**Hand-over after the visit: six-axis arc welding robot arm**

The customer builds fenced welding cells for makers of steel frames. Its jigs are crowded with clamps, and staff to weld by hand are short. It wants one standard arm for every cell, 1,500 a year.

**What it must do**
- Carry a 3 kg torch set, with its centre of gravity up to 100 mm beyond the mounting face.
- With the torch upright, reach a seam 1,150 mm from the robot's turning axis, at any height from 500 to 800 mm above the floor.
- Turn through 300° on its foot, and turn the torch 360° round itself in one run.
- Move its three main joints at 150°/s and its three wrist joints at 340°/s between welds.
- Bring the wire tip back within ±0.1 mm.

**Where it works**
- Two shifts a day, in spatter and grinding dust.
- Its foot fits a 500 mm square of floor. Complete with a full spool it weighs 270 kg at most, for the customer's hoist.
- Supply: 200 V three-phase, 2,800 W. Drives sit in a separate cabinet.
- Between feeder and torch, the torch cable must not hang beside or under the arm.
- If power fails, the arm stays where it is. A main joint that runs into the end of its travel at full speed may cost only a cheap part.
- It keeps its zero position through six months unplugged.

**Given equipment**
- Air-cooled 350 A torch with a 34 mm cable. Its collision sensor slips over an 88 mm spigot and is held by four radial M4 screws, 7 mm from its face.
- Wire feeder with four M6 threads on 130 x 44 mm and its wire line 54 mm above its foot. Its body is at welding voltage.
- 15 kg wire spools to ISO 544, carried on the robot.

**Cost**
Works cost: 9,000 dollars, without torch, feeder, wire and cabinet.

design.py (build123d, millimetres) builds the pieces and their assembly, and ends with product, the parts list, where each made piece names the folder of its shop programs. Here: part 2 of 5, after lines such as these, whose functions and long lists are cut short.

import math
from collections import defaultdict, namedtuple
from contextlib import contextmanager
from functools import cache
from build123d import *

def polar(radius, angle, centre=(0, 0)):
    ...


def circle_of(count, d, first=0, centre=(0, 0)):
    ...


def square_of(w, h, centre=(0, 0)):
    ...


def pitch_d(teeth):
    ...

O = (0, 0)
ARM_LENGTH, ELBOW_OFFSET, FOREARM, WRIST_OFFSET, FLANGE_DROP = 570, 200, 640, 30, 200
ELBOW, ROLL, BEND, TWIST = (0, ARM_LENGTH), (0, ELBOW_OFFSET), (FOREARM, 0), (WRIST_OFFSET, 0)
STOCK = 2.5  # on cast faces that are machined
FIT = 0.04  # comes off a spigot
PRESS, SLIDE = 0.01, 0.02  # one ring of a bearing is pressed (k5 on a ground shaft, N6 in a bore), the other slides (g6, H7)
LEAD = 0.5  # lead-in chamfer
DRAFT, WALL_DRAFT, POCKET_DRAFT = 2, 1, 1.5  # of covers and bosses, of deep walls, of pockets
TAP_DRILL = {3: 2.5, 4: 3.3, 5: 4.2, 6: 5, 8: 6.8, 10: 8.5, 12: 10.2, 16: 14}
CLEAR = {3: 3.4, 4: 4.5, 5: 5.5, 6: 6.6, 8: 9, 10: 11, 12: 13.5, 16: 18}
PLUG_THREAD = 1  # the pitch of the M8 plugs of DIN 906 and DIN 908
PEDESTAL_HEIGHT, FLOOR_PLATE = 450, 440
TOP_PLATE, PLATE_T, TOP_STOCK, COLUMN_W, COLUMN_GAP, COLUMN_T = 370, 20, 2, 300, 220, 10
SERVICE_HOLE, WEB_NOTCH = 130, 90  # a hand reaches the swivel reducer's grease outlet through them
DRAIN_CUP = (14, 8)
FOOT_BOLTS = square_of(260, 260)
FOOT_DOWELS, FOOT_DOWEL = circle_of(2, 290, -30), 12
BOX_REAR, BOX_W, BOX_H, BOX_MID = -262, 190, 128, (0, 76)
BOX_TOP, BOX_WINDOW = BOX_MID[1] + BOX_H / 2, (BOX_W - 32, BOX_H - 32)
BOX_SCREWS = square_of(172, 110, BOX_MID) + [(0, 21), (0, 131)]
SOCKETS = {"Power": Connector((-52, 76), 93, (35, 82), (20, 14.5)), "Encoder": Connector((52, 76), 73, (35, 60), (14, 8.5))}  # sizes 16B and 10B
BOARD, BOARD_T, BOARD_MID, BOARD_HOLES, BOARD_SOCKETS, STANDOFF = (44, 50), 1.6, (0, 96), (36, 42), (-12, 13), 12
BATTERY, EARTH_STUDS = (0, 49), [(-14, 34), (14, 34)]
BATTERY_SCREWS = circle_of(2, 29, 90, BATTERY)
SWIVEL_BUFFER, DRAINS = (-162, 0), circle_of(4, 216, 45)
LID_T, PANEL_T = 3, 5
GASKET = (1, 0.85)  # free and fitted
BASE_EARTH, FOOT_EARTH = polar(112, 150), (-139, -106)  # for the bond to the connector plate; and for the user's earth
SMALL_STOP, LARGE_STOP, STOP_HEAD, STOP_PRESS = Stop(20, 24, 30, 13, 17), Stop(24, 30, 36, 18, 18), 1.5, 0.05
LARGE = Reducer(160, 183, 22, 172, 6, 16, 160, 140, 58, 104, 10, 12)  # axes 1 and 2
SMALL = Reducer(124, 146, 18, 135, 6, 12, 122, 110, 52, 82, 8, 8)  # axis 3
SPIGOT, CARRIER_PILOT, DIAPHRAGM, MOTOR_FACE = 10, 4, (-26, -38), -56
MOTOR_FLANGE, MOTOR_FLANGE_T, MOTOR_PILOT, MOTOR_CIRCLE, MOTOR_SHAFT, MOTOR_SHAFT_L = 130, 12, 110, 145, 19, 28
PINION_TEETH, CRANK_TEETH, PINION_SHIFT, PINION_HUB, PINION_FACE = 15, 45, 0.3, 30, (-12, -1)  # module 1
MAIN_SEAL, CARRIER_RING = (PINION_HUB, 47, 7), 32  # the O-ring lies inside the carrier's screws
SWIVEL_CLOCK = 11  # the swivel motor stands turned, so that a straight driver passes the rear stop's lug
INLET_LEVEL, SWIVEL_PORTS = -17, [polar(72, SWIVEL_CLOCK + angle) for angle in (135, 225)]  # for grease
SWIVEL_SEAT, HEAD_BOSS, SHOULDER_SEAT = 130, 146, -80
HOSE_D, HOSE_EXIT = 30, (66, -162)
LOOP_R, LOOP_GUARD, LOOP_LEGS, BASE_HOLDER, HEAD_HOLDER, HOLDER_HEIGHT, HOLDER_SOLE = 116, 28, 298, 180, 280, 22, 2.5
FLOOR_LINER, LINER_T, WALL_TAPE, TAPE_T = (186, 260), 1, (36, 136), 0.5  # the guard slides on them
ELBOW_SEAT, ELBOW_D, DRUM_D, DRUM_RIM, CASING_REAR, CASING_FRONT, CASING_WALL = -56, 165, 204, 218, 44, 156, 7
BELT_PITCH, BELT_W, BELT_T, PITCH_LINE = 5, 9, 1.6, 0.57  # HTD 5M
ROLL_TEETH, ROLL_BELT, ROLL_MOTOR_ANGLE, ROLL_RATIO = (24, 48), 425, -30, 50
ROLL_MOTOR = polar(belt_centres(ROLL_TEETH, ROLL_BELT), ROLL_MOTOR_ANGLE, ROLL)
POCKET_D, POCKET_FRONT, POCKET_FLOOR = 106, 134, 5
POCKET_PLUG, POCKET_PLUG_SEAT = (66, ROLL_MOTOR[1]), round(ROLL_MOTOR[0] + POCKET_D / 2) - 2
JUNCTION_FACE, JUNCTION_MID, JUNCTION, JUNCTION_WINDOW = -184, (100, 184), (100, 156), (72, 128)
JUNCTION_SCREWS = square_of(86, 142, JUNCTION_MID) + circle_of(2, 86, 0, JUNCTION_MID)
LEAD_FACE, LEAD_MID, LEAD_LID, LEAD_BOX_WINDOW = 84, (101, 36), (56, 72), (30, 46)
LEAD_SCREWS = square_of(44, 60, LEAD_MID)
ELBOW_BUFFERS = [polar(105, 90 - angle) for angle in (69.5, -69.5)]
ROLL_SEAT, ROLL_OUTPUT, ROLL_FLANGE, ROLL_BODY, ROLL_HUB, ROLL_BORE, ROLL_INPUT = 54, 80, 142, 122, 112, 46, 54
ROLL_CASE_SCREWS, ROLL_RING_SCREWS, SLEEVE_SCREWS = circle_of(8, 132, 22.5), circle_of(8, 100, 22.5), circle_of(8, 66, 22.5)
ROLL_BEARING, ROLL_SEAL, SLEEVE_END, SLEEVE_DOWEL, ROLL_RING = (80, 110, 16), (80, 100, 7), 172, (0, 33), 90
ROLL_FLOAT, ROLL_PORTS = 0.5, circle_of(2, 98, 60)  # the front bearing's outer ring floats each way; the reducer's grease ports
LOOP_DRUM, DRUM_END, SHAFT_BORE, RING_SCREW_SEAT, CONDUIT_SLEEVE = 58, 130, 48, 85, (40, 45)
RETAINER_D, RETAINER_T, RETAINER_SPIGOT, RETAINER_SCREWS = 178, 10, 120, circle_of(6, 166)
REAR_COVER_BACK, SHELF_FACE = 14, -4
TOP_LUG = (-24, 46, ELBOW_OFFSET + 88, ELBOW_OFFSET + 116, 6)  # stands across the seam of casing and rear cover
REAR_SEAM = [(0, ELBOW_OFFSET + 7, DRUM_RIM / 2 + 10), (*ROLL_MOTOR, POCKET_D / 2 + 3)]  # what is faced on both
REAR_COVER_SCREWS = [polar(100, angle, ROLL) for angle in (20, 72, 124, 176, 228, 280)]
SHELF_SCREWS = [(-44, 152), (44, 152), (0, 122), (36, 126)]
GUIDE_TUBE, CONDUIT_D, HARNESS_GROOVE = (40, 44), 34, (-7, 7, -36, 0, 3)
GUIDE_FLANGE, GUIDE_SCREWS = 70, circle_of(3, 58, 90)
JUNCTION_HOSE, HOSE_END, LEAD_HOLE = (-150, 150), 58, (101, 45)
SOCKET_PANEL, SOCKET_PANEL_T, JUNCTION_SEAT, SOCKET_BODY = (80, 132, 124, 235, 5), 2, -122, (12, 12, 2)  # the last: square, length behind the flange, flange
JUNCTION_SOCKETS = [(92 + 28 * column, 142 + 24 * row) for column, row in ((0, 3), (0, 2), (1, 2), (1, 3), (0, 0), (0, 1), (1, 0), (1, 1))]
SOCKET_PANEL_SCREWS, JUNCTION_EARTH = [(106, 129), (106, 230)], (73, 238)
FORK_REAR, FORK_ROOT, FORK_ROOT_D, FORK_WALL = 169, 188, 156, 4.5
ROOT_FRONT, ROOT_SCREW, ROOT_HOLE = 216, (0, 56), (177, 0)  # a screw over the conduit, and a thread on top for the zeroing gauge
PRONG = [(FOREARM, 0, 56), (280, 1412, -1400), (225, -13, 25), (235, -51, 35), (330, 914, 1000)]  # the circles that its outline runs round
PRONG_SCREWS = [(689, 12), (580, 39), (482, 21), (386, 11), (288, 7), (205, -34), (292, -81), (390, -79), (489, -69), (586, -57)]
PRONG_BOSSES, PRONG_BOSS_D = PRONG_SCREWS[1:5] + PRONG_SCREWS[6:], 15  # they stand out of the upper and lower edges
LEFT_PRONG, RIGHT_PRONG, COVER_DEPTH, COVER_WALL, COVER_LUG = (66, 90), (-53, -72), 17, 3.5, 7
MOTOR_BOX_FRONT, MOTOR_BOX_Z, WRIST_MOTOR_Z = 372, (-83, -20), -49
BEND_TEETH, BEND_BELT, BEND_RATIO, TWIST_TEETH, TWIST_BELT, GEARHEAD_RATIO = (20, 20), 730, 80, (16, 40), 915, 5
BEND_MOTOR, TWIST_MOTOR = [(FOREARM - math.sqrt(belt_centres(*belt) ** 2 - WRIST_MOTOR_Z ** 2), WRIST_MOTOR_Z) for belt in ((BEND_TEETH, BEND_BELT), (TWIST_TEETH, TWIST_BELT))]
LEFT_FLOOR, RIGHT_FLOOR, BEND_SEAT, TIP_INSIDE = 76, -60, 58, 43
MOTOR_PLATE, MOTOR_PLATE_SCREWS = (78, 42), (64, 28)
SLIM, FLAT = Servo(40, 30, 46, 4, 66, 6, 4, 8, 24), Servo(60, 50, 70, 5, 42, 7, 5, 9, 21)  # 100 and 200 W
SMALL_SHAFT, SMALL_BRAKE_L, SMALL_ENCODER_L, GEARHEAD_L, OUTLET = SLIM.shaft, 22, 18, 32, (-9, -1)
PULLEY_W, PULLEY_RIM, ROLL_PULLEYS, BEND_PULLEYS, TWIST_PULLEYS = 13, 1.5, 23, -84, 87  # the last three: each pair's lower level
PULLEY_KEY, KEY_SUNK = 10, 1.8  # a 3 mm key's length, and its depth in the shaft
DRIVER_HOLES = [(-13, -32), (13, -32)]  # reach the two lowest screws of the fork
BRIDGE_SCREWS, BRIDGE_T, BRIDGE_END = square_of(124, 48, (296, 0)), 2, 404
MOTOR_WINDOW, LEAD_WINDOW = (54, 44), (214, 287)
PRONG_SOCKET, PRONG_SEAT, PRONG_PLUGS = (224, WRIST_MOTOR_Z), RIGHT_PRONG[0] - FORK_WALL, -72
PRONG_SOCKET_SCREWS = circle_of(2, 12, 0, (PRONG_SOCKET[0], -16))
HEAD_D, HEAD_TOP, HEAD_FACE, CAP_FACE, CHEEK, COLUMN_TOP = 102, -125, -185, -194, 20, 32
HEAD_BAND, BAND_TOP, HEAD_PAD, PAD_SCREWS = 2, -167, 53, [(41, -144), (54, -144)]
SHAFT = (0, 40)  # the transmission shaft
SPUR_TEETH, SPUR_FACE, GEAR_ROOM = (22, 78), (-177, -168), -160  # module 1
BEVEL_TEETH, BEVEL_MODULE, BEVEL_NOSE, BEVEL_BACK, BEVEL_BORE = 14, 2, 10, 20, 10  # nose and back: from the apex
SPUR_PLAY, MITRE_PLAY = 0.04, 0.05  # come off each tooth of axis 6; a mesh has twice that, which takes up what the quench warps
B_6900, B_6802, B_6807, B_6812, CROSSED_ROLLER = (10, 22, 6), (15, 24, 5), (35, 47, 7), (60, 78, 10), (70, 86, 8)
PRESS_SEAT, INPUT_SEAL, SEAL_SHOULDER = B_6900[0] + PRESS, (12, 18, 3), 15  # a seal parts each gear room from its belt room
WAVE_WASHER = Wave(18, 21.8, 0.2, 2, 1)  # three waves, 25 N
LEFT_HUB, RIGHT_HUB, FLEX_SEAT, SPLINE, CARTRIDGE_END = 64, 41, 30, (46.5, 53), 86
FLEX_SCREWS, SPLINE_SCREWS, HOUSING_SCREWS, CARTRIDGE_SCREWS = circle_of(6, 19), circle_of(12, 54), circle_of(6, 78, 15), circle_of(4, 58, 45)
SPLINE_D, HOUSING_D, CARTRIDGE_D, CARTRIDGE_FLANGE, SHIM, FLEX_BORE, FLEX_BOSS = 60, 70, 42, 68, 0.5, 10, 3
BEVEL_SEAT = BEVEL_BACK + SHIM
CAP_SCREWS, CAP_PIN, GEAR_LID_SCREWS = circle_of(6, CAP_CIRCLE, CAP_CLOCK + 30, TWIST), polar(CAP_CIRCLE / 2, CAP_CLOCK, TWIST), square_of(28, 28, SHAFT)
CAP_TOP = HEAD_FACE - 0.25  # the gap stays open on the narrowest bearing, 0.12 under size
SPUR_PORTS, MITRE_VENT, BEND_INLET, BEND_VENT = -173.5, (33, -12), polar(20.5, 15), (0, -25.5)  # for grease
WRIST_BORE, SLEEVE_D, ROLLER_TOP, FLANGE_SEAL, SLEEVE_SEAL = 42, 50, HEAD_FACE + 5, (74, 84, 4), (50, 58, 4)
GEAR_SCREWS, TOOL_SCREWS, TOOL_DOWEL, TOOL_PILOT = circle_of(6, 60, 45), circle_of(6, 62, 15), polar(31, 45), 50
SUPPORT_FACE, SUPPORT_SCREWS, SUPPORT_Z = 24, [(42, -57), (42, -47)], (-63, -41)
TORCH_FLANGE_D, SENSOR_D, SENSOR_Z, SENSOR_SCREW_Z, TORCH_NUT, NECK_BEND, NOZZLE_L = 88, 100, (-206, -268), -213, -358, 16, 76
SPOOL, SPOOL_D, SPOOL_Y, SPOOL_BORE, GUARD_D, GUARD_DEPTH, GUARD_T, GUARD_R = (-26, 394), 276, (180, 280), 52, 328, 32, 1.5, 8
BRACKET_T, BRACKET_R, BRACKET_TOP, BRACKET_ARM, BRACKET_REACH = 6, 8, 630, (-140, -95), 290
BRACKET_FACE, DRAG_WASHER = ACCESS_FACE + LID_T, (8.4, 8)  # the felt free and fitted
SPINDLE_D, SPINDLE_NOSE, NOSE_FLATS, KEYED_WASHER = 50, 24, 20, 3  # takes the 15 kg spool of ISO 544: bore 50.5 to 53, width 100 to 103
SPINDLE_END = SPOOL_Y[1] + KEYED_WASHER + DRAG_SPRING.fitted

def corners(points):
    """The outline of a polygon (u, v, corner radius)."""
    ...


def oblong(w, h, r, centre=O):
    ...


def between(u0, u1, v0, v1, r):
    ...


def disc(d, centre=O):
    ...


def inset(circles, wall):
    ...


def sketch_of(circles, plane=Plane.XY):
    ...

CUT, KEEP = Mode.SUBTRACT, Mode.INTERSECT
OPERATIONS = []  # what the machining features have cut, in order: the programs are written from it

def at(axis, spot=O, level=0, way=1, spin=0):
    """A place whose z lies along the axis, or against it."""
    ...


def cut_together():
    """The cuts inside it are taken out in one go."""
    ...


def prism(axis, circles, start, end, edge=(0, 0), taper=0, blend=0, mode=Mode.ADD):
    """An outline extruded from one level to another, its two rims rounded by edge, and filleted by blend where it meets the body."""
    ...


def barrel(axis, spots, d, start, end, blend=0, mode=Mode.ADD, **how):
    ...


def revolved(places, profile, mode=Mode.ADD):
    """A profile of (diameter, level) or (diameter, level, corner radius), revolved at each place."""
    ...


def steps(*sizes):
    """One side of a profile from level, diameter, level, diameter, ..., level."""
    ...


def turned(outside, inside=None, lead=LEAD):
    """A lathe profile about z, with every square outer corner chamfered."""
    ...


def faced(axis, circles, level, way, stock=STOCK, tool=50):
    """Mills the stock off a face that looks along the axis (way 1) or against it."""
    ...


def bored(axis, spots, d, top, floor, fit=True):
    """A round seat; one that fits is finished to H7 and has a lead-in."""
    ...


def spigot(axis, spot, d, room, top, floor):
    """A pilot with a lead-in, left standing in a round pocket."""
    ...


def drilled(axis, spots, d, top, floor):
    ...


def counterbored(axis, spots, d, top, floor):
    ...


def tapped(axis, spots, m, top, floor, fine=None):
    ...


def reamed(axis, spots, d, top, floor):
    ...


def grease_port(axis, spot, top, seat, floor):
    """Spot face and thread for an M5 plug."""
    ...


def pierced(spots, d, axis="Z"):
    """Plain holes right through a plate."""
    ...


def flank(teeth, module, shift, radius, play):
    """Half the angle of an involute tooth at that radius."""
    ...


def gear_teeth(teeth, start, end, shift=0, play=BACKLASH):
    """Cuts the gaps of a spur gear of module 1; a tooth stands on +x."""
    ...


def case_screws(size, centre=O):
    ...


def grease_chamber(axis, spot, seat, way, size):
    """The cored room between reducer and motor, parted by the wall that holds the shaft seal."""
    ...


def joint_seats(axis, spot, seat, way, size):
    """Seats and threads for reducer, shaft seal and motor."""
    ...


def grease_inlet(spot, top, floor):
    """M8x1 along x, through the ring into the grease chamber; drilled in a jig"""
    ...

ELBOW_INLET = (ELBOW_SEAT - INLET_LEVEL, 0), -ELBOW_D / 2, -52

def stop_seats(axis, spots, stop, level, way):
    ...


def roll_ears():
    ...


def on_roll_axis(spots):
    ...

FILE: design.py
@cache
def casing_casting():
    rear, front, motor_face = CASING_REAR - STOCK, CASING_FRONT + STOCK, ELBOW_SEAT - MOTOR_FACE
    with BuildPart() as part:
        revolved(at("X", ROLL, spin=-90), [(0, rear), (DRUM_RIM, rear), (DRUM_RIM, 86, 4), (DRUM_D, 92, 4), (DRUM_D - 4, 138, 14), (184, front - 4), (184, front), (0, front)])
        prism("Y", oblong(*JUNCTION, 10, JUNCTION_MID), JUNCTION_FACE - STOCK, 0, taper=-WALL_DRAFT, blend=6)
        barrel("X", ROLL_MOTOR, POCKET_D, rear, POCKET_FRONT, edge=(0, 18), blend=6)
        barrel("X", ROLL_MOTOR, 36, POCKET_FRONT - 2, POCKET_FRONT + 2, edge=(0, 1.5))
        prism("Y", [(0, 0, ELBOW_D / 2 - 2), (116, 8, 12), (118, 130, 10), (58, 130, 10), (38, 92, -10)], motor_face - 2, ELBOW_SEAT + 2, edge=(5, 5), taper=WALL_DRAFT)  # neck
        for end in (-30, LEAD_FACE + STOCK):  # box for the motor leads
            prism("Y", between(71, 131, -2.8, 126, 8), 0, end, taper=WALL_DRAFT)
        barrel("Y", O, ELBOW_D + 1, motor_face + STOCK, ELBOW_SEAT - STOCK, edge=(2, 2), taper=WALL_DRAFT)
        prism("Y", [(*ELBOW_BUFFERS[1], 22), (-50, 40, 28)], ELBOW_SEAT + 1, -19, edge=(2, 4), taper=-WALL_DRAFT)  # lug of the rear stop
        barrel("Y", ELBOW_BUFFERS, LARGE_STOP.d + 1, ELBOW_SEAT + 6, ELBOW_SEAT - STOCK, taper=DRAFT)
        prism("Y", between(122, 153, 238, 265, 5), JUNCTION_FACE + 3, JUNCTION_FACE + 46, edge=(2, 2), taper=-WALL_DRAFT)  # pad on the junction box's corner
        prism("Z", between(112, 140, -52, 52, 6), 270, ELBOW_OFFSET + 108, edge=(0, 3), blend=5)  # pad for the user's equipment
        barrel("X", REAR_COVER_SCREWS[:3], 26, rear, 100, edge=(0, 6), blend=4)
        prism("X", between(*TOP_LUG), rear, 72, edge=(0, 3))
        with cut_together():
            revolved(at("X", ROLL, spin=-90), [(0, 30), (ROLL_BODY - 6, 30), (ROLL_BODY - 6, 70), (152, 70, 4), (162, 58, 4), (182, 58, 4), (182, 76, 4), (DRUM_D - 16, 86, 4),
                                               (DRUM_D - 18, 132, 8), (168, 143, 4), (134, 143, 4), (126, 134), (96, 134), (96, 170), (0, 170)], mode=CUT)  # harness room
            prism("Y", inset(oblong(*JUNCTION, 12, JUNCTION_MID), CASING_WALL + 1), -90, JUNCTION_FACE + 14, edge=(3, 3), mode=CUT)
            prism("Y", oblong(*JUNCTION_WINDOW, 8, JUNCTION_MID), -150, JUNCTION_FACE - 5, mode=CUT)
            barrel("X", JUNCTION_HOSE, HOSE_D + 4, 30, 70, mode=CUT)
            prism("Y", between(90, 131, 132, 232, 6), -100, -50, mode=CUT)  # from the box into the harness room
            prism("Y", between(60, 140, 162, 238, 6), -100, -78, mode=CUT)
            prism("Y", corners([(52, 70, 6), (82, 34, 6), (100, 34, 6), (100, 98, 6), (52, 98, 6)]), -36, -10, edge=(3, 3), mode=CUT)  # lightens the neck
            barrel("X", ROLL_MOTOR, POCKET_D - 2 * CASING_WALL - 4, 30, POCKET_FRONT - POCKET_FLOOR, edge=(0, 10), mode=CUT)
            prism("Y", between(80, 122, 6, 122, 6), -38, LEAD_FACE - 14, edge=(4, 4), mode=CUT)
            prism("Y", oblong(*LEAD_BOX_WINDOW, 6, LEAD_MID), 50, LEAD_FACE + 5, mode=CUT)
            barrel("Z", LEAD_HOLE, 22, -10, 12, mode=CUT)
        barrel("Y", ELBOW_BUFFERS[0], 44, -44, -19, edge=(0, 4))  # boss of the front stop
        for x, z in SOCKET_PANEL_SCREWS + [JUNCTION_EARTH]:  # ribs from the box's walls
            wall = JUNCTION_MID[1] + math.copysign(JUNCTION[1] / 2 - CASING_WALL, z - JUNCTION_MID[1])
            prism("Y", [(x, z, 4.5), (x, wall, 5.5)], -102, JUNCTION_SEAT - STOCK, edge=(3, 0))
        grease_chamber("Y", O, ELBOW_SEAT, -1, SMALL)
    return part.part


def make_elbow_casing():
    with BuildPart() as part:
        add(casing_casting())
        with cut_together():
            faced("X", REAR_SEAM, CASING_REAR, -1, tool=20)
            bored("X", ROLL, ROLL_FLANGE + 2, CASING_REAR, ROLL_SEAT, fit=False)
            bored("X", ROLL, ROLL_BODY, ROLL_SEAT, 71)
            tapped("X", on_roll_axis(ROLL_CASE_SCREWS), 5, ROLL_SEAT, ROLL_SEAT + 11)
            tapped("X", REAR_COVER_SCREWS, 6, CASING_REAR, CASING_REAR + 17)
            tapped("X", roll_ears(), 4, CASING_REAR, CASING_REAR + 14)
            faced("X", disc(190, ROLL), CASING_FRONT, 1, tool=20)
            bored("X", ROLL, ROLL_BEARING[1] - 8, CASING_FRONT, 133, fit=False)
            bored("X", ROLL, RETAINER_SPIGOT, CASING_FRONT, CASING_FRONT - 3)
            bored("X", ROLL, ROLL_BEARING[1], CASING_FRONT - 3, CASING_FRONT - ROLL_BEARING[2] - ROLL_FLOAT)
            tapped("X", on_roll_axis(RETAINER_SCREWS), 4, CASING_FRONT, CASING_FRONT - 8)
            faced("Y", disc(ELBOW_D + 3), ELBOW_SEAT, -1, tool=20)
            faced("Y", oblong(MOTOR_FLANGE + 4, MOTOR_FLANGE + 4, 24), ELBOW_SEAT - MOTOR_FACE, 1, tool=20)
            joint_seats("Y", O, ELBOW_SEAT, -1, SMALL)
            stop_seats("Y", ELBOW_BUFFERS, LARGE_STOP, ELBOW_SEAT, -1)
            grease_inlet(*ELBOW_INLET)
            faced("Y", oblong(JUNCTION[0] + 6, JUNCTION[1] + 6, 10, JUNCTION_MID), JUNCTION_FACE, -1)
            tapped("Y", JUNCTION_SCREWS, 4, JUNCTION_FACE, JUNCTION_FACE + 9)
            counterbored("Y", SOCKET_PANEL_SCREWS + [JUNCTION_EARTH], 16, JUNCTION_SEAT - STOCK, JUNCTION_SEAT)
            tapped("Y", SOCKET_PANEL_SCREWS + [JUNCTION_EARTH], 4, JUNCTION_SEAT, JUNCTION_SEAT + 9)
            faced("Y", oblong(LEAD_LID[0] + 24, LEAD_LID[1] + 8, 10, LEAD_MID), LEAD_FACE, 1, tool=20)
            tapped("Y", LEAD_SCREWS, 4, LEAD_FACE, LEAD_FACE - 9)
            grease_port("Y", POCKET_PLUG, POCKET_PLUG_SEAT + 3, POCKET_PLUG_SEAT, POCKET_PLUG_SEAT - 9)
    return part.part


def rear_cover_pattern():
    rim, back = CASING_REAR + STOCK, REAR_COVER_BACK
    with BuildPart() as part:
        barrel("X", ROLL, DRUM_RIM, rim, back, edge=(0, 18), taper=DRAFT)
        barrel("X", ROLL_MOTOR, POCKET_D, rim, back + 1, edge=(0, 16), taper=DRAFT)
        barrel("X", REAR_COVER_SCREWS[:3], 26, rim, back + 10, edge=(0, 3), taper=DRAFT)
        barrel("X", SHELF_SCREWS, 24, back + 3, SHELF_FACE - STOCK, taper=5)
        prism("X", between(*TOP_LUG), rim, back + 4, edge=(0, 3), taper=DRAFT)
    return part.part


@cache
def rear_cover_casting():
    rim, back = CASING_REAR + STOCK, REAR_COVER_BACK
    with BuildPart() as part:
        add(rear_cover_pattern())
        with BuildPart(mode=CUT):
            barrel("X", ROLL, DRUM_RIM - 10, rim, back + 7, edge=(0, 13), taper=DRAFT)
            barrel("X", ROLL_MOTOR, POCKET_D - 10, rim, back + 6, edge=(0, 11), taper=DRAFT)
            barrel("X", REAR_COVER_SCREWS, 17, rim, back, taper=-DRAFT, mode=CUT)
    return part.part


def make_rear_cover():
    with BuildPart() as part:
        add(rear_cover_casting())
        with cut_together():
            faced("X", REAR_SEAM, CASING_REAR, 1)
            drilled("X", REAR_COVER_SCREWS, CLEAR[6], CASING_REAR, CASING_REAR - 20)
            counterbored("X", REAR_COVER_SCREWS, 11, REAR_COVER_BACK, CASING_REAR - 18)
            counterbored("X", SHELF_SCREWS, 25, SHELF_FACE - STOCK, SHELF_FACE)
            tapped("X", SHELF_SCREWS, 8, SHELF_FACE, SHELF_FACE + 28)
            bored("X", ROLL, GUIDE_FLANGE + 2, REAR_COVER_BACK, REAR_COVER_BACK + 1, fit=False)
            tapped("X", on_roll_axis(GUIDE_SCREWS), 4, REAR_COVER_BACK + 1, REAR_COVER_BACK + 9)
            bored("X", ROLL, GUIDE_TUBE[1], REAR_COVER_BACK + 1, REAR_COVER_BACK + 8)
    return part.part


@cache
def roll_shaft_casting():
    """Along z: rear ring, the drum that the wrist's leads wind on, front sleeve with their groove. It is moulded lying down."""
    shoulder, rear, drum = CASING_FRONT - ROLL_BEARING[2], ROLL_OUTPUT - 3 - STOCK, LOOP_DRUM + 2 * STOCK
    with BuildPart() as part:
        revolved(Location(), [(0, rear), (ROLL_HUB + 8, rear), (ROLL_HUB + 8, ROLL_RING + STOCK), (drum, ROLL_RING + STOCK + 4, 3), (drum, DRUM_END - STOCK - 2, 3), (88, DRUM_END - STOCK),
                              (88, shoulder + STOCK), (ROLL_BEARING[0] + 5, shoulder + STOCK + 2), (ROLL_BEARING[0] + 5, SLEEVE_END + STOCK), (0, SLEEVE_END + STOCK + 2)])
        barrel("Z", O, SHAFT_BORE, 60, 190, mode=CUT)
        barrel("Z", O, ROLL_HUB - 6, 60, ROLL_OUTPUT - STOCK, mode=CUT)
        prism("Z", between(*HARNESS_GROOVE), ROLL_RING + 12, 190, mode=CUT)
        prism("Y", between(-16, 8, ROLL_RING + 5, shoulder - 6, 5), -50, -10, mode=CUT)  # where the leads enter it
    return part.part


def make_roll_shaft():
    shoulder = CASING_FRONT - ROLL_BEARING[2]
    with BuildPart() as part:
        add(roll_shaft_casting())
        with BuildPart(mode=KEEP):
            turned(steps(ROLL_OUTPUT - 3, ROLL_HUB + 12, shoulder, ROLL_BEARING[0] + PRESS, CASING_FRONT, ROLL_BEARING[0] - FIT, SLEEVE_END), steps(ROLL_OUTPUT - 3, ROLL_HUB, ROLL_OUTPUT, ROLL_BORE - 4, SLEEVE_END))
        solid_of(ROLL_RING, ROLL_HUB + 12, DRUM_END, bore=LOOP_DRUM, mode=CUT)
        drilled("Z", ROLL_RING_SCREWS, CLEAR[5], ROLL_OUTPUT, ROLL_RING + 2)
        counterbored("Z", ROLL_RING_SCREWS, 10, ROLL_RING, RING_SCREW_SEAT)
        tapped("Z", SLEEVE_SCREWS, 6, SLEEVE_END, SLEEVE_END - 17)
        reamed("Z", SLEEVE_DOWEL, 6, SLEEVE_END, SLEEVE_END - 8)
    return part.part

# ================================================================ fork
@cache
def fork_casting():
    low, high = MOTOR_BOX_Z
    with BuildPart() as part:
        revolved(at("X", spin=-90), [(0, FORK_REAR - STOCK), (FORK_ROOT_D, FORK_REAR - STOCK), (FORK_ROOT_D, FORK_ROOT - 2, 3), (146, FORK_ROOT, 3), (140, ROOT_FRONT, 5), (0, ROOT_FRONT)])
        for inner, outer in ((LEFT_PRONG[0] - 8, LEFT_PRONG[0] + 6), (RIGHT_PRONG[0] + 8, RIGHT_PRONG[0] - 6)):  # gussets
            prism("Y", corners([(178, -40, 5), (345, -40, 5), (428, 16, 5), (200, 58, 30), (178, 58, 5)]), inner, outer, edge=(3, 3))
        barrel("X", O, 92, FORK_ROOT + 2, 230, edge=(4, 0), mode=CUT)
        prism("Y", between(FORK_ROOT - 4, MOTOR_BOX_FRONT, low, high, 8), RIGHT_PRONG[0] - 2, LEFT_PRONG[0] + 2)
        for (inner, face), side in ((LEFT_PRONG, 1), (RIGHT_PRONG, -1)):
            prism("Y", PRONG, face + side * STOCK, inner, edge=(0, 4), taper=-WALL_DRAFT)
            barrel("Y", PRONG_BOSSES, PRONG_BOSS_D, face + side * STOCK, inner + side, edge=(0, 3), taper=-WALL_DRAFT)
        barrel("Y", BEND, 98, -TIP_INSIDE, RIGHT_PRONG[0] - 2, edge=(4, 0), taper=-DRAFT)
        prism("Y", [(*BEND, 46), (550, 18, 10), (550, -40, 10)], RIGHT_PRONG[0] + 4, RIGHT_PRONG[0] - 2, edge=(3, 0), taper=-DRAFT)  # its step runs back along the prong
        for (inner, face), side, motor, floor, tip, seat in ((LEFT_PRONG, 1, TWIST_MOTOR, LEFT_FLOOR, CARTRIDGE_FLANGE, LEFT_FLOOR), (RIGHT_PRONG, -1, BEND_MOTOR, RIGHT_FLOOR, 86, -BEND_SEAT)):
            with BuildPart(mode=CUT):  # belt room
                prism("Y", inset(PRONG, FORK_WALL - 0.5), face + side * 5, inner + side * FORK_WALL, edge=(0, 2), taper=POCKET_DRAFT)
                barrel("Y", PRONG_SCREWS, 10.5, face + side * 5, inner, taper=-POCKET_DRAFT, mode=CUT)
                prism("Y", oblong(*MOTOR_PLATE, 6, motor), floor + side * STOCK, inner, taper=-DRAFT, mode=CUT)
                barrel("Y", BEND, tip, seat + side * STOCK, inner, taper=-DRAFT, mode=CUT)
        with cut_together():
            prism("Y", between(FORK_ROOT + 2, MOTOR_BOX_FRONT - FORK_WALL, low + FORK_WALL, high - FORK_WALL, 4), RIGHT_PRONG[0] + 3, LEFT_PRONG[0] - 3, edge=(3, 3), mode=CUT)
            prism("Y", oblong(*MOTOR_WINDOW, 3, TWIST_MOTOR), 0, 100, mode=CUT)
            prism("Y", between(*LEAD_WINDOW, WRIST_MOTOR_Z - MOTOR_WINDOW[1] / 2, WRIST_MOTOR_Z + MOTOR_WINDOW[1] / 2, 5), -80, 0, mode=CUT)
            prism("Y", oblong(*MOTOR_WINDOW, 3, BEND_MOTOR), -80, 0, mode=CUT)
            barrel("X", O, 84, FORK_ROOT + 2, FORK_ROOT + 14, mode=CUT)
            barrel("X", O, CONDUIT_SLEEVE[1] - 4, 160, 200, mode=CUT)
            prism("X", between(*HARNESS_GROOVE), 160, 200, mode=CUT)
            barrel("X", DRIVER_HOLES, 14, MOTOR_BOX_FRONT - 8, MOTOR_BOX_FRONT + 2, mode=CUT)
        barrel("Z", BRIDGE_SCREWS, 11, high - 8.5, high - 1)
        barrel("Y", BEND, HOUSING_D - 6, -80, -30, mode=CUT)
        barrel("Y", BEND, CARTRIDGE_D - 6, 50, 100, mode=CUT)
    return part.part


def make_fork():
    with BuildPart() as part:
        add(fork_casting())
        with cut_together():
            for face, side, motor, floor, tip, seat, d, inner, screws in ((LEFT_PRONG[1], 1, TWIST_MOTOR, LEFT_FLOOR, CARTRIDGE_FLANGE + 4, LEFT_FLOOR, CARTRIDGE_D, LEFT_PRONG[0], CARTRIDGE_SCREWS),
                                                                          (RIGHT_PRONG[1], -1, BEND_MOTOR, RIGHT_FLOOR, 88, -BEND_SEAT, HOUSING_D, -TIP_INSIDE, HOUSING_SCREWS)):
                faced("Y", inset(PRONG, -4), face, side, tool=20)
                tapped("Y", PRONG_SCREWS, 4, face, face - side * 10)
                faced("Y", inset(oblong(*MOTOR_PLATE, 6, motor), -1), floor, side, tool=12)
                tapped("Y", square_of(*MOTOR_PLATE_SCREWS, motor), 4, floor, floor - side * 12)
                faced("Y", disc(tip, BEND), seat, side, tool=20)
                bored("Y", BEND, d, seat, inner - side)
                tapped("Y", [(FOREARM + x, z) for x, z in screws], 4, seat, inner - side * 2 if side > 0 else seat + 9)
            faced("X", disc(FORK_ROOT_D + 6), FORK_REAR, -1, tool=20)
            bored("X", O, ROLL_BEARING[0], FORK_REAR, SLEEVE_END)
            drilled("X", SLEEVE_SCREWS, CLEAR[6], SLEEVE_END, FORK_ROOT + 3)
            reamed("X", SLEEVE_DOWEL, 6, SLEEVE_END, SLEEVE_END + 9)
            bored("X", O, CONDUIT_SLEEVE[1] + 0.15, SLEEVE_END, FORK_ROOT + 3)
            tapped("Y", PRONG_SOCKET_SCREWS, 4, PRONG_SEAT, PRONG_SEAT + 7.5)
            tapped("Z", BRIDGE_SCREWS, 4, MOTOR_BOX_Z[1], MOTOR_BOX_Z[1] - 10)
            tapped("X", ROOT_SCREW, 5, ROOT_FRONT, ROOT_FRONT - 10)
            tapped("Z", ROOT_HOLE, 4, FORK_ROOT_D / 2, FORK_ROOT_D / 2 - 8)
            OPERATIONS.append({"kind": "backface", "axis": "X", "way": -1, "spots": [O], "top": FORK_ROOT, "floor": FORK_ROOT + 4, "d": 79})
            barrel("X", O, 79, FORK_ROOT, FORK_ROOT + 4, mode=CUT)  # the screws' seat, faced from behind through the bore
    return part.part


def prong_cover_pattern(side):
    with BuildPart() as part:
        prism("Y", PRONG, -side * STOCK, side * COVER_DEPTH, edge=(0, 5), taper=DRAFT)
        barrel("Y", PRONG_BOSSES, PRONG_BOSS_D, -side * STOCK, side * (COVER_LUG - 1), edge=(0, 1), taper=DRAFT)
    return part.part


@cache
def prong_cover_casting(side):
    rim, back = -side * STOCK, side * COVER_DEPTH
    with BuildPart() as part:
        add(prong_cover_pattern(side))
        with BuildPart(mode=CUT):
            prism("Y", inset(PRONG, 4), rim, back - side * COVER_WALL, edge=(0, 2), taper=DRAFT)
            barrel("Y", PRONG_SCREWS, 19, rim, back, taper=-DRAFT, mode=CUT)
    return part.part


def prong_cover(side):
    with BuildPart() as part:
        add(prong_cover_casting(side))
        faced("Y", inset(PRONG, -4), 0, -side, tool=20)
        drilled("Y", PRONG_SCREWS, CLEAR[4], 0, side * (COVER_LUG + 1))
        counterbored("Y", PRONG_SCREWS, 13, side * COVER_DEPTH, side * COVER_LUG)
    return part.part


def make_left_prong_cover():
    return prong_cover(1)


def make_right_prong_cover():
    return prong_cover(-1)


# ================================================================ wrist
WRIST_HEAD = [(*TWIST, HEAD_D / 2), (SHAFT[0] + 12, SHAFT[1] + 12, 8), (SHAFT[0] - 12, SHAFT[1] + 12, 8)]
WRIST_FOOT = inset(WRIST_HEAD, -HEAD_BAND)
# Grease ports: axis, spot, the level of the plug's seat, and of the thread's end. Inlet and outlet of the spur gears, outlets of the mitre gears and of the bend reducer
WRIST_PORTS = [("X", (0, SPUR_PORTS), WRIST_OFFSET + 52, WRIST_OFFSET + 39), ("Y", (SHAFT[0], SPUR_PORTS), 61, 52), ("X", MITRE_VENT, 19, 11), ("Z", BEND_VENT, 44, 37)]


@cache
def wrist_casting():
    with BuildPart() as part:
        prism("Z", WRIST_FOOT, HEAD_FACE - STOCK, BAND_TOP, edge=(0, 1.5))
        prism("Z", WRIST_HEAD, HEAD_FACE, HEAD_TOP - 12, edge=(0, 4))
        barrel("Z", TWIST, HEAD_D - 3, HEAD_FACE, HEAD_TOP, edge=(0, 4))
        prism("X", between(-22, 22, HEAD_TOP - 9, HEAD_TOP - 0.5, 2), WRIST_OFFSET + 34, WRIST_OFFSET + HEAD_D / 2 + 1, edge=(0, 1.5))  # pad on the head's front edge
        prism("Z", oblong(39, 39, 7, SHAFT), HEAD_FACE, COLUMN_TOP + STOCK)
        prism("Y", corners([(-10, -20, 0), (14, -20, 0), (24, -95, 80), (58, -132, 0), (-10, -132, 0)]), CHEEK + 2, CHEEK + 15, edge=(3, 3), blend=4)
        barrel("Y", O, 61, 42, LEFT_HUB + STOCK, edge=(6, 0), taper=WALL_DRAFT, blend=3)
        prism("X", between(27, 53, *SUPPORT_Z, 4), 10, SUPPORT_FACE + STOCK)
        prism("Y", corners([(32, -136, 3), (64, -136, 3), (52, HEAD_FACE + 1, 3), (32, HEAD_FACE + 1, 3)]), 30, HEAD_PAD, edge=(0, 1.5), taper=DRAFT)  # pad with two screws
        prism("Y", corners([(-34, -10, 0), (34, -10, 0), (36, -85, 100), (60, -132, 0), (0, -132, 0), (-6, -75, 100)]), -CHEEK - 2, -CHEEK - 15, edge=(3, 3), blend=4)
        barrel("Y", O, 92, -CHEEK, -RIGHT_HUB - STOCK, edge=(5, 0), taper=WALL_DRAFT, blend=3)
        prism("X", between(2 - RIGHT_HUB, -CHEEK - 6, -8, 8, 2), 40, 47.5, edge=(0, 1))  # pad for the zero mark
        with cut_together():
            revolved(at("Z", TWIST), [(0, CAP_FACE), (76, CAP_FACE), (76, GEAR_ROOM - STOCK), (48, GEAR_ROOM - STOCK), (48, -100), (0, -100)], mode=CUT)
            barrel("Y", O, B_6812[1] - 9, -FLEX_SEAT - 2 - STOCK, -50, taper=-DRAFT, mode=CUT)
            barrel("Z", SHAFT, 26, -16, 40, mode=CUT)
            revolved(at("Z", SHAFT), [(0, CAP_FACE), *steps(CAP_FACE, 19, -148, 26, -34, 17, 0), (0, 0)], mode=CUT)
            barrel("Y", O, 34, 46, 70, mode=CUT)
    return part.part


def make_wrist_body():
    with BuildPart() as part:
        add(wrist_casting())
        with cut_together():
            faced("Z", inset(WRIST_FOOT, -3), HEAD_FACE, -1)
            bored("Z", TWIST, 82, HEAD_FACE, GEAR_ROOM, fit=False)
            bored("Z", TWIST, CROSSED_ROLLER[1], HEAD_FACE, ROLLER_TOP)  # cut in one setting with the pinion's bearing seat, which fixes the spur gears' centres
            bored("Z", TWIST, SLEEVE_D + 3, GEAR_ROOM, -148, fit=False)
            bored("Z", TWIST, SLEEVE_SEAL[1], GEAR_ROOM, GEAR_ROOM + SLEEVE_SEAL[2])
            bored("Z", SHAFT, 28, HEAD_FACE, GEAR_ROOM, fit=False)
            bored("Z", SHAFT, B_6802[1], GEAR_ROOM, GEAR_ROOM + B_6802[2] + 0.5)  # this bearing floats
            drilled("Z", SHAFT, 21, GEAR_ROOM + 5, -146)
            tapped("Z", CAP_SCREWS, 3, HEAD_FACE, HEAD_FACE + 9)
            reamed("Z", CAP_PIN, 4, HEAD_FACE, HEAD_FACE + 6)
            faced("Z", oblong(46, 46, 10, SHAFT), COLUMN_TOP, 1, tool=20)
            bored("Z", SHAFT, 32, COLUMN_TOP, -BEVEL_BACK + 1, fit=False)
            bored("Z", SHAFT, B_6900[1] - PRESS, -BEVEL_BACK + 1, -BEVEL_SEAT - B_6900[2])
            drilled("Z", SHAFT, 19, -BEVEL_BACK, -36)
            tapped("Z", GEAR_LID_SCREWS, 3, COLUMN_TOP, COLUMN_TOP - 6)
            faced("Y", disc(64), LEFT_HUB, 1, tool=20)
            bored("Y", O, 42, LEFT_HUB, 47, fit=False)
            bored("Y", O, B_6807[1] - PRESS, LEFT_HUB, LEFT_HUB - B_6807[2])
            faced("Y", disc(96), -RIGHT_HUB, -1, tool=20)
            bored("Y", O, 73, -RIGHT_HUB, 0.2 - FLEX_SEAT - FLEX_BOSS, fit=False)
            spigot("Y", O, FLEX_BORE - PRESS, 73, 0.2 - FLEX_SEAT - FLEX_BOSS, -FLEX_SEAT)  # centres the flexspline; cut in one setting with the bearing's seat
            bored("Y", O, B_6812[1] - PRESS, -RIGHT_HUB, -RIGHT_HUB + B_6812[2])
            tapped("Y", FLEX_SCREWS, 5, -FLEX_SEAT, -CHEEK + 2)
            faced("X", between(24, 56, SUPPORT_Z[0] - 5, SUPPORT_Z[1] + 5, 10), SUPPORT_FACE, 1, tool=20)
            tapped("X", SUPPORT_SCREWS, 4, SUPPORT_FACE, SUPPORT_FACE - 9)
            tapped("Y", PAD_SCREWS, 4, HEAD_PAD, HEAD_PAD - 8)
            for axis, spot, seat, floor in WRIST_PORTS:
                grease_port(axis, spot, seat + math.copysign(2, seat), seat, floor)
            drilled("Z", BEND_VENT, TAP_DRILL[5], 44, 24)
            drilled("Y", (0, 25), 3.3, -FLEX_SEAT - FLEX_BOSS, BEND_VENT[1])
    return part.part


# ================================================================ turned pieces and gears; z is the level on their axis
def keyway(bore, width, deep, start, end):
    OPERATIONS.append({"kind": "broach", "w": width, "to": bore / 2 + deep, "from": start, "end": end})
    prism("Z", between(0, bore / 2 + deep, -width / 2, width / 2, 0), start, end, mode=CUT)


def key_outline(width, start, end):
    return [(0, start + width / 2, width / 2), (0, end - width / 2, width / 2)]


def keyseat(d, width, deep, start, end):
    OPERATIONS.append({"kind": "slot", "axis": "X", "way": 1, "spots": [c[:2] for c in key_outline(width, start, end)], "top": d / 2, "floor": d / 2 - deep, "d": width})
    prism("X", key_outline(width, start, end), d / 2 - deep, d, mode=CUT)


def pulley_keyseat(d, end):
    """For the key of a pulley that is flush with the shaft's end."""
    middle = end - PULLEY_W / 2
    keyseat(d, 3, KEY_SUNK, middle - PULLEY_KEY / 2, middle + PULLEY_KEY / 2)


def make_input_pinion():
    back, floor, shoulder = MOTOR_FACE + 7, MOTOR_FACE + MOTOR_SHAFT_L, DIAPHRAGM[0] + 2
    with BuildPart() as part:
        turned(steps(back, PINION_HUB, shoulder, 12.5, PINION_FACE[0], PINION_TEETH + 2 + 2 * PINION_SHIFT, PINION_FACE[1]), steps(back, MOTOR_SHAFT, floor, CLEAR[5], PINION_FACE[1]))
        gear_teeth(PINION_TEETH, *PINION_FACE, PINION_SHIFT)
        keyway(MOTOR_SHAFT, 6, 2.8, back, floor - 2)
    return part.part


def make_swivel_adapter():
    """Carries the swivel motor and its seal: no cutter reaches the floor of the head's bowl"""
    flange, (wall, back) = SWIVEL_SEAT - HEAD_BOSS, DIAPHRAGM
    with BuildPart() as part:
        turned(steps(MOTOR_FACE, LARGE.spigot - 3 * FIT, flange, LARGE.flange + 4, 0),
               steps(MOTOR_FACE, MOTOR_PILOT, back, 36, wall - MAIN_SEAL[2], MAIN_SEAL[1], wall, 148, -SPIGOT - 0.5, LARGE.spigot, 0))
        drilled("Z", case_screws(LARGE), CLEAR[LARGE.screw], 0, flange - 1)
        tapped("Z", circle_of(4, MOTOR_CIRCLE, SWIVEL_CLOCK), 8, MOTOR_FACE, MOTOR_FACE + 15)
        drilled("Z", SWIVEL_PORTS, 8 - PLUG_THREAD, MOTOR_FACE, wall + 1)
        tapped("Z", SWIVEL_PORTS, 8, MOTOR_FACE, MOTOR_FACE + 12, fine=PLUG_THREAD)
    return part.part


def make_bearing_retainer():
    with BuildPart() as part:
        turned(steps(-2.5, RETAINER_SPIGOT - 2 * FIT, 0, RETAINER_D, 5, FORK_ROOT_D, RETAINER_T),
               steps(-2.5, ROLL_BEARING[1] + 1, ROLL_FLOAT, ROLL_SEAL[1] - 6, RETAINER_T - ROLL_SEAL[2], ROLL_SEAL[1], RETAINER_T))
        drilled("Z", RETAINER_SCREWS, CLEAR[4], 0, 6)
    return part.part


def make_guide_tube():
    """Keeps the conduit off the reducer's fast hollow shaft"""
    rear, front = REAR_COVER_BACK - 5, ROLL_OUTPUT - 0.5
    with BuildPart() as part:
        turned(steps(rear, GUIDE_FLANGE, REAR_COVER_BACK + 1, GUIDE_TUBE[1] - 0.2, front), steps(rear, GUIDE_TUBE[0], front), lead=0.7)
        drilled("Z", GUIDE_SCREWS, CLEAR[4], rear, REAR_COVER_BACK + 2)
    return part.part


def stop_pin(stop):
    """Its head keeps the sleeve on; the bore takes a puller"""
    with BuildPart() as part:
        turned(steps(-stop.sunk, stop.core + STOP_PRESS, stop.high - STOP_HEAD, stop.core + 3, stop.high), steps(-stop.sunk, stop.bore, stop.high), lead=1)
    return part.part


def make_small_stop():
    return stop_pin(SMALL_STOP)


def make_large_stop():
    return stop_pin(LARGE_STOP)


def pulley_d(teeth):
    return pitch_d(teeth) - 2 * PITCH_LINE


SET_SCREW_Z, SET_SCREW_L = 7, 4
GROOVE_DEPTH, GROOVE_R, GROOVE_FLARE, TIP_R = 2.16, 1.56, 7, 0.48  # the HTD 5M groove


def groove_arcs(teeth):
    """Centres of a groove's root arc, on +x, and of the arc that rounds the tooth beside it; a flared flank joins the two."""
    rim = pulley_d(teeth) / 2
    root = (rim - GROOVE_DEPTH + GROOVE_R, 0)
    along, aside = polar(root[0], -GROOVE_FLARE, (0, GROOVE_R + TIP_R))
    run = math.sqrt((rim - TIP_R + 0.01) ** 2 - aside ** 2) - along
    return root, polar(run, GROOVE_FLARE, polar(GROOVE_R + TIP_R, 90 + GROOVE_FLARE, root))


def pulley(teeth, bore):
    """HTD 5M, flanged on one side; its mate is flanged on the other. It is keyed, and a set screw bears on the key"""
    d, (root, (x, y)) = pulley_d(teeth), groove_arcs(teeth)
    u, v = polar(d / 2 + 0.02, 175 / teeth)
    groove = sketch_of([(*root, GROOVE_R), (x, -y, -TIP_R), (u, -v, 0), (d / 2 + 2, 0, 0), (u, v, 0), (x, y, -TIP_R)])
    with BuildPart() as part:
        turned(steps(0, round(d + 6), PULLEY_RIM, d, PULLEY_W), steps(0, bore, PULLEY_W), lead=0.3)
        with BuildSketch(Plane.XY.offset(PULLEY_RIM)):
            with PolarLocations(0, teeth):
                add(groove)
        extrude(amount=PULLEY_W, mode=CUT)
        counterbored("X", (0, SET_SCREW_Z), 4.2, d / 2, d / 2 - GROOVE_DEPTH)
        tapped("X", (0, SET_SCREW_Z), 4, d / 2, bore / 2 - 1.5)
        keyway(bore, 3, 1.4, 0, PULLEY_W)
    return part.part


def make_roll_motor_pulley():
    return pulley(ROLL_TEETH[0], FLAT.shaft)


def make_roll_pulley():
    return pulley(ROLL_TEETH[1], ROLL_INPUT)


def make_bend_pulley():
    return pulley(BEND_TEETH[0], SMALL_SHAFT)


def make_twist_motor_pulley():
    return pulley(TWIST_TEETH[0], SMALL_SHAFT)


def make_twist_pulley():
    return pulley(TWIST_TEETH[1], BEVEL_BORE)


def make_bend_housing():
    """Holds the circular spline in the right prong; its nose carries the wrist's bearing"""
    nose, back = RIGHT_HUB - B_6812[2], BEND_SEAT + 5
    with BuildPart() as part:
        turned(steps(nose, B_6812[0] - SLIDE, RIGHT_HUB, 65, TIP_INSIDE, HOUSING_D - FIT, BEND_SEAT, 86, back), steps(nose, 47, SPLINE[0], SPLINE_D, back))
        tapped("Z", SPLINE_SCREWS, 3, SPLINE[0], SPLINE[0] - 6)
        drilled("Z", HOUSING_SCREWS, CLEAR[4], back, BEND_SEAT - 1)
    return part.part


GENERATOR, INPUT_BEARINGS, INPUT_SEAL_BACK = 40, (SPLINE[1], 64.5), 63


def make_input_cap():
    """The wall between its two bearings holds the shaft seal, and takes the wave generator's thrust both ways"""
    seat, end = B_6900[1], INPUT_BEARINGS[1] + B_6900[2]
    with BuildPart() as part:
        turned(steps(SPLINE[1], SPLINE_D - SLIDE, BEND_SEAT, 32, end),
               steps(SPLINE[1], 48, SPLINE[1] + 1, seat, INPUT_BEARINGS[0] + B_6900[2] + 0.1, INPUT_SEAL[1], INPUT_SEAL_BACK, SEAL_SHOULDER, INPUT_BEARINGS[1], seat, end), lead=0.3)
        drilled("Z", SPLINE_SCREWS, CLEAR[3], SPLINE[1], BEND_SEAT + 1)
        tapped("Z", BEND_INLET, 5, SPLINE[1] + 1, BEND_SEAT + 2)
    return part.part


def make_bend_input_shaft():
    with BuildPart() as part:
        turned(steps(GENERATOR + 0.5, SMALL_SHAFT - SLIDE, INPUT_BEARINGS[0] + 0.2, PRESS_SEAT, INPUT_BEARINGS[0] + B_6900[2], INPUT_SEAL[0], INPUT_BEARINGS[1], PRESS_SEAT, -BEND_PULLEYS - PULLEY_W,
                     SMALL_SHAFT - SLIDE, -BEND_PULLEYS), lead=0.3)
        tapped("Z", O, 3, GENERATOR + 0.5, GENERATOR + 7)
        keyseat(SMALL_SHAFT, 2, 1.2, 42, 52)
        pulley_keyseat(SMALL_SHAFT, -BEND_PULLEYS)
    return part.part


BEVEL_BEARINGS, BEVEL_SEAL_BACK, CARTRIDGE_SEAT = (SHAFT[1] + BEVEL_BACK, CARTRIDGE_END - B_6900[2]), 71, LEFT_FLOOR + SHIM


def make_bevel_cartridge():
    """Holds the bevel shaft and its seal in the left prong. Its nose carries the wrist's bearing and is relieved round the gear; a shim under its flange sets the mesh"""
    nose = LEFT_HUB - B_6807[2]
    with BuildPart() as part:
        turned(steps(nose, B_6807[0] - SLIDE, LEFT_HUB + SHIM, 38, LEFT_PRONG[0], CARTRIDGE_D - FIT, CARTRIDGE_SEAT, CARTRIDGE_FLANGE, CARTRIDGE_SEAT + 4, 32, CARTRIDGE_END),
               steps(nose, 25, BEVEL_BEARINGS[0] - LEAD, B_6900[1], BEVEL_BEARINGS[0] + B_6900[2], INPUT_SEAL[1], BEVEL_SEAL_BACK, SEAL_SHOULDER, BEVEL_BEARINGS[1] - WAVE_WASHER.fitted, B_6900[1], CARTRIDGE_END))
        drilled("Z", CARTRIDGE_SCREWS, CLEAR[4], CARTRIDGE_SEAT + 4, CARTRIDGE_SEAT - 1)
    return part.part


def make_bevel_shaft():
    nose = SHAFT[1] + BEVEL_NOSE + 0.5
    with BuildPart() as part:
        turned(steps(nose, PRESS_SEAT, BEVEL_BEARINGS[0] + B_6900[2], INPUT_SEAL[0], BEVEL_BEARINGS[1], PRESS_SEAT, CARTRIDGE_END, BEVEL_BORE - SLIDE, TWIST_PULLEYS + PULLEY_W), lead=0.3)
        tapped("Z", O, 4, nose, nose + 10)
        keyseat(BEVEL_BORE, 3, KEY_SUNK, nose + 1, nose + 9)
        pulley_keyseat(BEVEL_BORE, TWIST_PULLEYS + PULLEY_W)
    return part.part


def make_transmission_shaft():
    nose, shoulder = -BEVEL_NOSE - 0.5, -BEVEL_SEAT - B_6900[2]
    with BuildPart() as part:
        turned(steps(SPUR_FACE[0], SPUR_TEETH[0] + 2, SPUR_FACE[1] + 1, 17.5, GEAR_ROOM, B_6802[0] + PRESS, GEAR_ROOM + 8, 14.4, shoulder - 3, 13, shoulder, PRESS_SEAT, nose), lead=0.3)
        gear_teeth(SPUR_TEETH[0], SPUR_FACE[0], SPUR_FACE[1] + 1, play=SPUR_PLAY)
        tapped("Z", O, 4, nose, nose - 10)
        keyseat(BEVEL_BORE, 3, KEY_SUNK, nose - 9, nose - 1)
    return part.part


def bevel_gap():
    """Half a tooth gap of the mitre gear, on the back cone: (across, above the pitch cone) from the root's middle to the tip."""
    teeth = BEVEL_TEETH * math.sqrt(2)
    pitch = teeth * BEVEL_MODULE / 2
    base = pitch * math.cos(math.radians(20))
    side = [polar(r, 180 / teeth - flank(teeth, BEVEL_MODULE, 0, r, MITRE_PLAY)) for r in (base, pitch + 0.25 * BEVEL_MODULE, pitch + 1.2 * BEVEL_MODULE)]
    side = [(y, x - pitch) for x, y in side]
    half, foot = side[0][0], side[0][1] - 0.25
    return [(0, foot - half), (half, foot), *side]


def bevel_plane(size):
    """The back cone's tangent plane over a gap on +x, at a share of the way from the apex."""
    reach = size * BEVEL_TEETH * BEVEL_MODULE / 2
    return Plane((reach, 0, -reach), x_dir=(0, 1, 0), z_dir=(1, 0, -1))


def make_bevel_gear():
    """Straight mitre gear; its apex is the origin. It is keyed and lightly pressed on a ground seat"""
    pitch, add_on = BEVEL_TEETH * BEVEL_MODULE / 2, BEVEL_MODULE / math.sqrt(2)
    tip, rim = pitch + add_on, -pitch + add_on
    with BuildPart() as part:
        turned([(13.8, -BEVEL_BACK), (17, -19), (17, -18), (22, -18), (22, -17), (2 * tip, rim), (2 * tip * BEVEL_NOSE / -rim, -BEVEL_NOSE)],
               steps(-BEVEL_BACK, BEVEL_BORE, -BEVEL_NOSE), lead=0.3)
        with BuildPart(mode=Mode.PRIVATE) as gap:
            for size in (0.55, 1.05):
                root, foot, *side = [(size * u, size * v) for u, v in bevel_gap()]
                with BuildSketch(bevel_plane(size)):
                    with BuildLine():
                        Line(foot, side[0])
                        ThreePointArc(*side)
                        mirror(about=Plane.YZ)
                        ThreePointArc(foot, root, (-foot[0], foot[1]))
                        Line(side[2], (-side[2][0], side[2][1]))
                    make_face()
            loft(ruled=True)
        with PolarLocations(0, BEVEL_TEETH, 180 / BEVEL_TEETH):
            add(gap.part, mode=CUT)
        keyway(BEVEL_BORE, 3, 1.4, -BEVEL_BACK, -BEVEL_NOSE)
    return part.part


def make_ring_gear():
    with BuildPart() as part:
        turned(steps(ROLLER_TOP, FLANGE_SEAL[0], SPUR_FACE[0], SPUR_TEETH[1] + 2, SPUR_FACE[1]), steps(ROLLER_TOP, SLEEVE_D, SPUR_FACE[1]), lead=0.3)
        gear_teeth(SPUR_TEETH[1], *SPUR_FACE, play=SPUR_PLAY)
        drilled("Z", GEAR_SCREWS, CLEAR[4], SPUR_FACE[1], ROLLER_TOP - 1)
    return part.part


def make_output_flange():
    seat = ROLLER_TOP - 0.2  # the gear clamps the bearing before it meets this shoulder
    with BuildPart() as part:
        turned(steps(-FLANGE_DROP, 86, CAP_FACE - 1, FLANGE_SEAL[0], ROLLER_TOP - CROSSED_ROLLER[2], CROSSED_ROLLER[0], seat, SLEEVE_D - FIT, -152),
               steps(-FLANGE_DROP, TOOL_PILOT, -FLANGE_DROP + 4, WRIST_BORE, -152))
        tapped("Z", GEAR_SCREWS, 4, seat, seat - 9)
        tapped("Z", TOOL_SCREWS, 4, -FLANGE_DROP, -FLANGE_DROP + 9)
        reamed("Z", TOOL_DOWEL, 4, -FLANGE_DROP, -FLANGE_DROP + 6)
    return part.part


def make_wrist_cap():
    """Clamps the outer ring of the flange's bearing into the wrist body. That ring centres it, and a diamond pin clocks it."""
    with BuildPart() as part:
        prism("Z", WRIST_FOOT, CAP_FACE, CAP_TOP)
        bored("Z", TWIST, 81, CAP_TOP, CAP_FACE - 8, fit=False)
        bored("Z", TWIST, CROSSED_ROLLER[1], CAP_TOP, ROLLER_TOP - CROSSED_ROLLER[2])
        bored("Z", TWIST, FLANGE_SEAL[1], CAP_FACE, CAP_FACE + 0.5 + FLANGE_SEAL[2])
        drilled("Z", CAP_SCREWS, CLEAR[3], CAP_TOP, CAP_FACE)
        counterbored("Z", CAP_SCREWS, 6, CAP_FACE, CAP_FACE + 4)
        reamed("Z", CAP_PIN, 4, CAP_TOP, CAP_TOP - 4.5)
    return part.part


def make_torch_flange():
    low = SENSOR_SCREW_Z - 5
    with BuildPart() as part:
        turned(steps(low, TORCH_FLANGE_D - FIT, SENSOR_Z[0], 96, -FLANGE_DROP, TOOL_PILOT - FIT, -FLANGE_DROP + 3), steps(low, WRIST_BORE, -FLANGE_DROP + 3))
        drilled("Z", TOOL_SCREWS, CLEAR[4], -FLANGE_DROP, -FLANGE_DROP - 10)
        reamed("Z", TOOL_DOWEL, 4, -FLANGE_DROP, -FLANGE_DROP - 6)
        counterbored("Z", TOOL_SCREWS, 8, low, -FLANGE_DROP - 9)
        for axis in "XY":
            for way in (1, -1):
                tapped(axis, (0, SENSOR_SCREW_Z), 4, way * TORCH_FLANGE_D / 2, way * (TORCH_FLANGE_D / 2 - 7))
    return part.part


GUARD_SPACER = 10  # clears the bracket's screw heads
SPINDLE_FOOT = BRACKET_FACE + BRACKET_T + GUARD_SPACER + GUARD_T

def make_spool_spindle():
    shoulder = SPOOL_Y[1] - 3
    with BuildPart() as part:
        turned(steps(SPINDLE_FOOT, 70, SPOOL_Y[0] - DRAG_WASHER[1], SPINDLE_D, shoulder, SPINDLE_NOSE, SPINDLE_END), lead=1)
        tapped("Z", O, 12, SPINDLE_FOOT, SPINDLE_FOOT + 26)
        tapped("Z", O, 12, SPINDLE_END, SPINDLE_END - 26)
        for side in (1, -1):  # flats for the keyed washer
            x = side * (NOSE_FLATS / 2 + 5)
            OPERATIONS.append({"kind": "slot", "axis": "Z", "way": 1, "spots": [(x, -14), (x, 14)], "top": SPINDLE_END, "floor": shoulder + 1, "d": 10})
            prism("Z", oblong(10, 28, 0, (x, 0)), shoulder + 1, SPINDLE_END, mode=CUT)
    return part.part


def make_keyed_washer():
    """Slides on the spindle's flats, so that the spool's drag never reaches the knob."""
    with BuildPart() as part:
        with BuildSketch():
            Circle(SPINDLE_NOSE / 2 + 0.3)
            Rectangle(NOSE_FLATS + 0.5, 2 * SPINDLE_NOSE, mode=KEEP)
        hole = extrude(amount=KEYED_WASHER, mode=Mode.PRIVATE)
        barrel("Z", O, 68, 0, KEYED_WASHER)
        add(hole, mode=CUT)
    return part.part


def make_spool_guard():
    with BuildPart() as part:
        revolved(Location(), [(CLEAR[12], 0), (GUARD_D, 0, GUARD_R + GUARD_T), (GUARD_D, GUARD_DEPTH), (GUARD_D - 2 * GUARD_T, GUARD_DEPTH),
                              (GUARD_D - 2 * GUARD_T, GUARD_T, GUARD_R), (CLEAR[12], GUARD_T)])
    return part.part


# ================================================================ sheet and plate
FLOOR_BOLTS = square_of(FLOOR_PLATE - 70, FLOOR_PLATE - 70)


def pedestal_top_blank():
    with BuildPart() as part:
        prism("Z", oblong(TOP_PLATE, TOP_PLATE, 16), 0, PLATE_T + TOP_STOCK)
        pierced([O], SERVICE_HOLE)
    return part.part


def make_pedestal_top():
    """Faced and reamed after welding."""
    with BuildPart() as part:
        add(pedestal_top_blank())
        pierced(DRAINS, CLEAR[6])  # under the base's drains; the mill clamps through them
        d, deep = DRAIN_CUP
        revolved([at("Z", spot, PLATE_T, -1) for spot in DRAINS], [(0, -TOP_STOCK), *steps(-TOP_STOCK, d, deep), (0, deep + 0.3 * d)], mode=CUT)
        faced("Z", oblong(TOP_PLATE + 10, TOP_PLATE + 10, 16), PLATE_T, 1, stock=TOP_STOCK)
        pierced(FOOT_BOLTS, 16)  # tapped M16
        reamed("Z", FOOT_DOWELS, FOOT_DOWEL, PLATE_T, PLATE_T - FOOT_DOWEL - 2)
    return part.part


def make_pedestal_foot():
    with BuildPart() as part:
        prism("Z", oblong(FLOOR_PLATE, FLOOR_PLATE, 16), 0, PLATE_T)
        pierced(FLOOR_BOLTS, 22)
    return part.part


def make_pedestal_flange():
    with BuildPart() as part:
        prism("Z", oblong(COLUMN_W, PEDESTAL_HEIGHT - 2 * PLATE_T, 0), 0, COLUMN_T)
    return part.part


def make_pedestal_web():
    with BuildPart() as part:
        prism("Z", oblong(COLUMN_GAP, PEDESTAL_HEIGHT - 2 * PLATE_T, 0), 0, COLUMN_T)
        prism("Z", oblong(SERVICE_HOLE, 2 * WEB_NOTCH, 40, (0, PEDESTAL_HEIGHT / 2 - PLATE_T)), 0, COLUMN_T, mode=CUT)
    return part.part


def flange_screws(size, centre=O):
    return square_of(32, size.length + 10, centre)


def socket_screws():
    return [spot for size in SOCKETS.values() for spot in flange_screws(size, size.spot)]


def make_connector_plate():
    with BuildPart() as part:
        prism("Z", oblong(BOX_W, BOX_H, 10, BOX_MID), 0, PANEL_T)
        for size in SOCKETS.values():
            prism("Z", oblong(*size.cutout, 3, size.spot), 0, PANEL_T, mode=CUT)
        pierced(BOX_SCREWS, CLEAR[5])
        pierced(socket_screws() + BATTERY_SCREWS + EARTH_STUDS, 4)  # tapped M4
        pierced(square_of(*BOARD_HOLES, BOARD_MID), 4.2)
    return part.part


def gasket(outline, window, holes, m):
    with BuildPart() as part:
        prism("Z", outline, 0, GASKET[0])
        prism("Z", window, 0, GASKET[0], mode=CUT)
        pierced(holes, CLEAR[m])
    return part.part


def make_connector_gasket():
    return gasket(oblong(BOX_W, BOX_H, 10, BOX_MID), oblong(*BOX_WINDOW, 6, BOX_MID), BOX_SCREWS, 5)


def make_junction_gasket():
    return gasket(oblong(*JUNCTION, 10, JUNCTION_MID), oblong(*JUNCTION_WINDOW, 8, JUNCTION_MID), JUNCTION_SCREWS, 4)


def make_lead_gasket():
    return gasket(oblong(*LEAD_LID, 6, LEAD_MID), oblong(*LEAD_BOX_WINDOW, 6, LEAD_MID), LEAD_SCREWS, 4)


def make_floor_liner():
    """Self-adhesive; it leaves the drains and the earth lug free"""
    with BuildPart() as part:
        with BuildSketch():
            Circle(FLOOR_LINER[1] / 2)
            Circle(FLOOR_LINER[0] / 2, mode=CUT)
            with Locations(BASE_EARTH):
                Rectangle(60, 24, rotation=math.degrees(math.atan2(*BASE_EARTH[::-1])), mode=CUT)
        extrude(amount=LINER_T)
        pierced(DRAINS, 8)
        pierced([polar(LOOP_R, BASE_HOLDER)], CLEAR[5])
    return part.part


def make_socket_panel():
    """The sockets of the motors' leads snap into it from behind, so that the loom's plugs face the lid"""
    with BuildPart() as part:
        prism("Z", between(*SOCKET_PANEL), 0, SOCKET_PANEL_T)
        for spot in JUNCTION_SOCKETS:
            prism("Z", oblong(SOCKET_BODY[0] + 0.2, SOCKET_BODY[0] + 0.2, 0.5, spot), 0, SOCKET_PANEL_T, mode=CUT)
        pierced(SOCKET_PANEL_SCREWS, CLEAR[4])
    return part.part
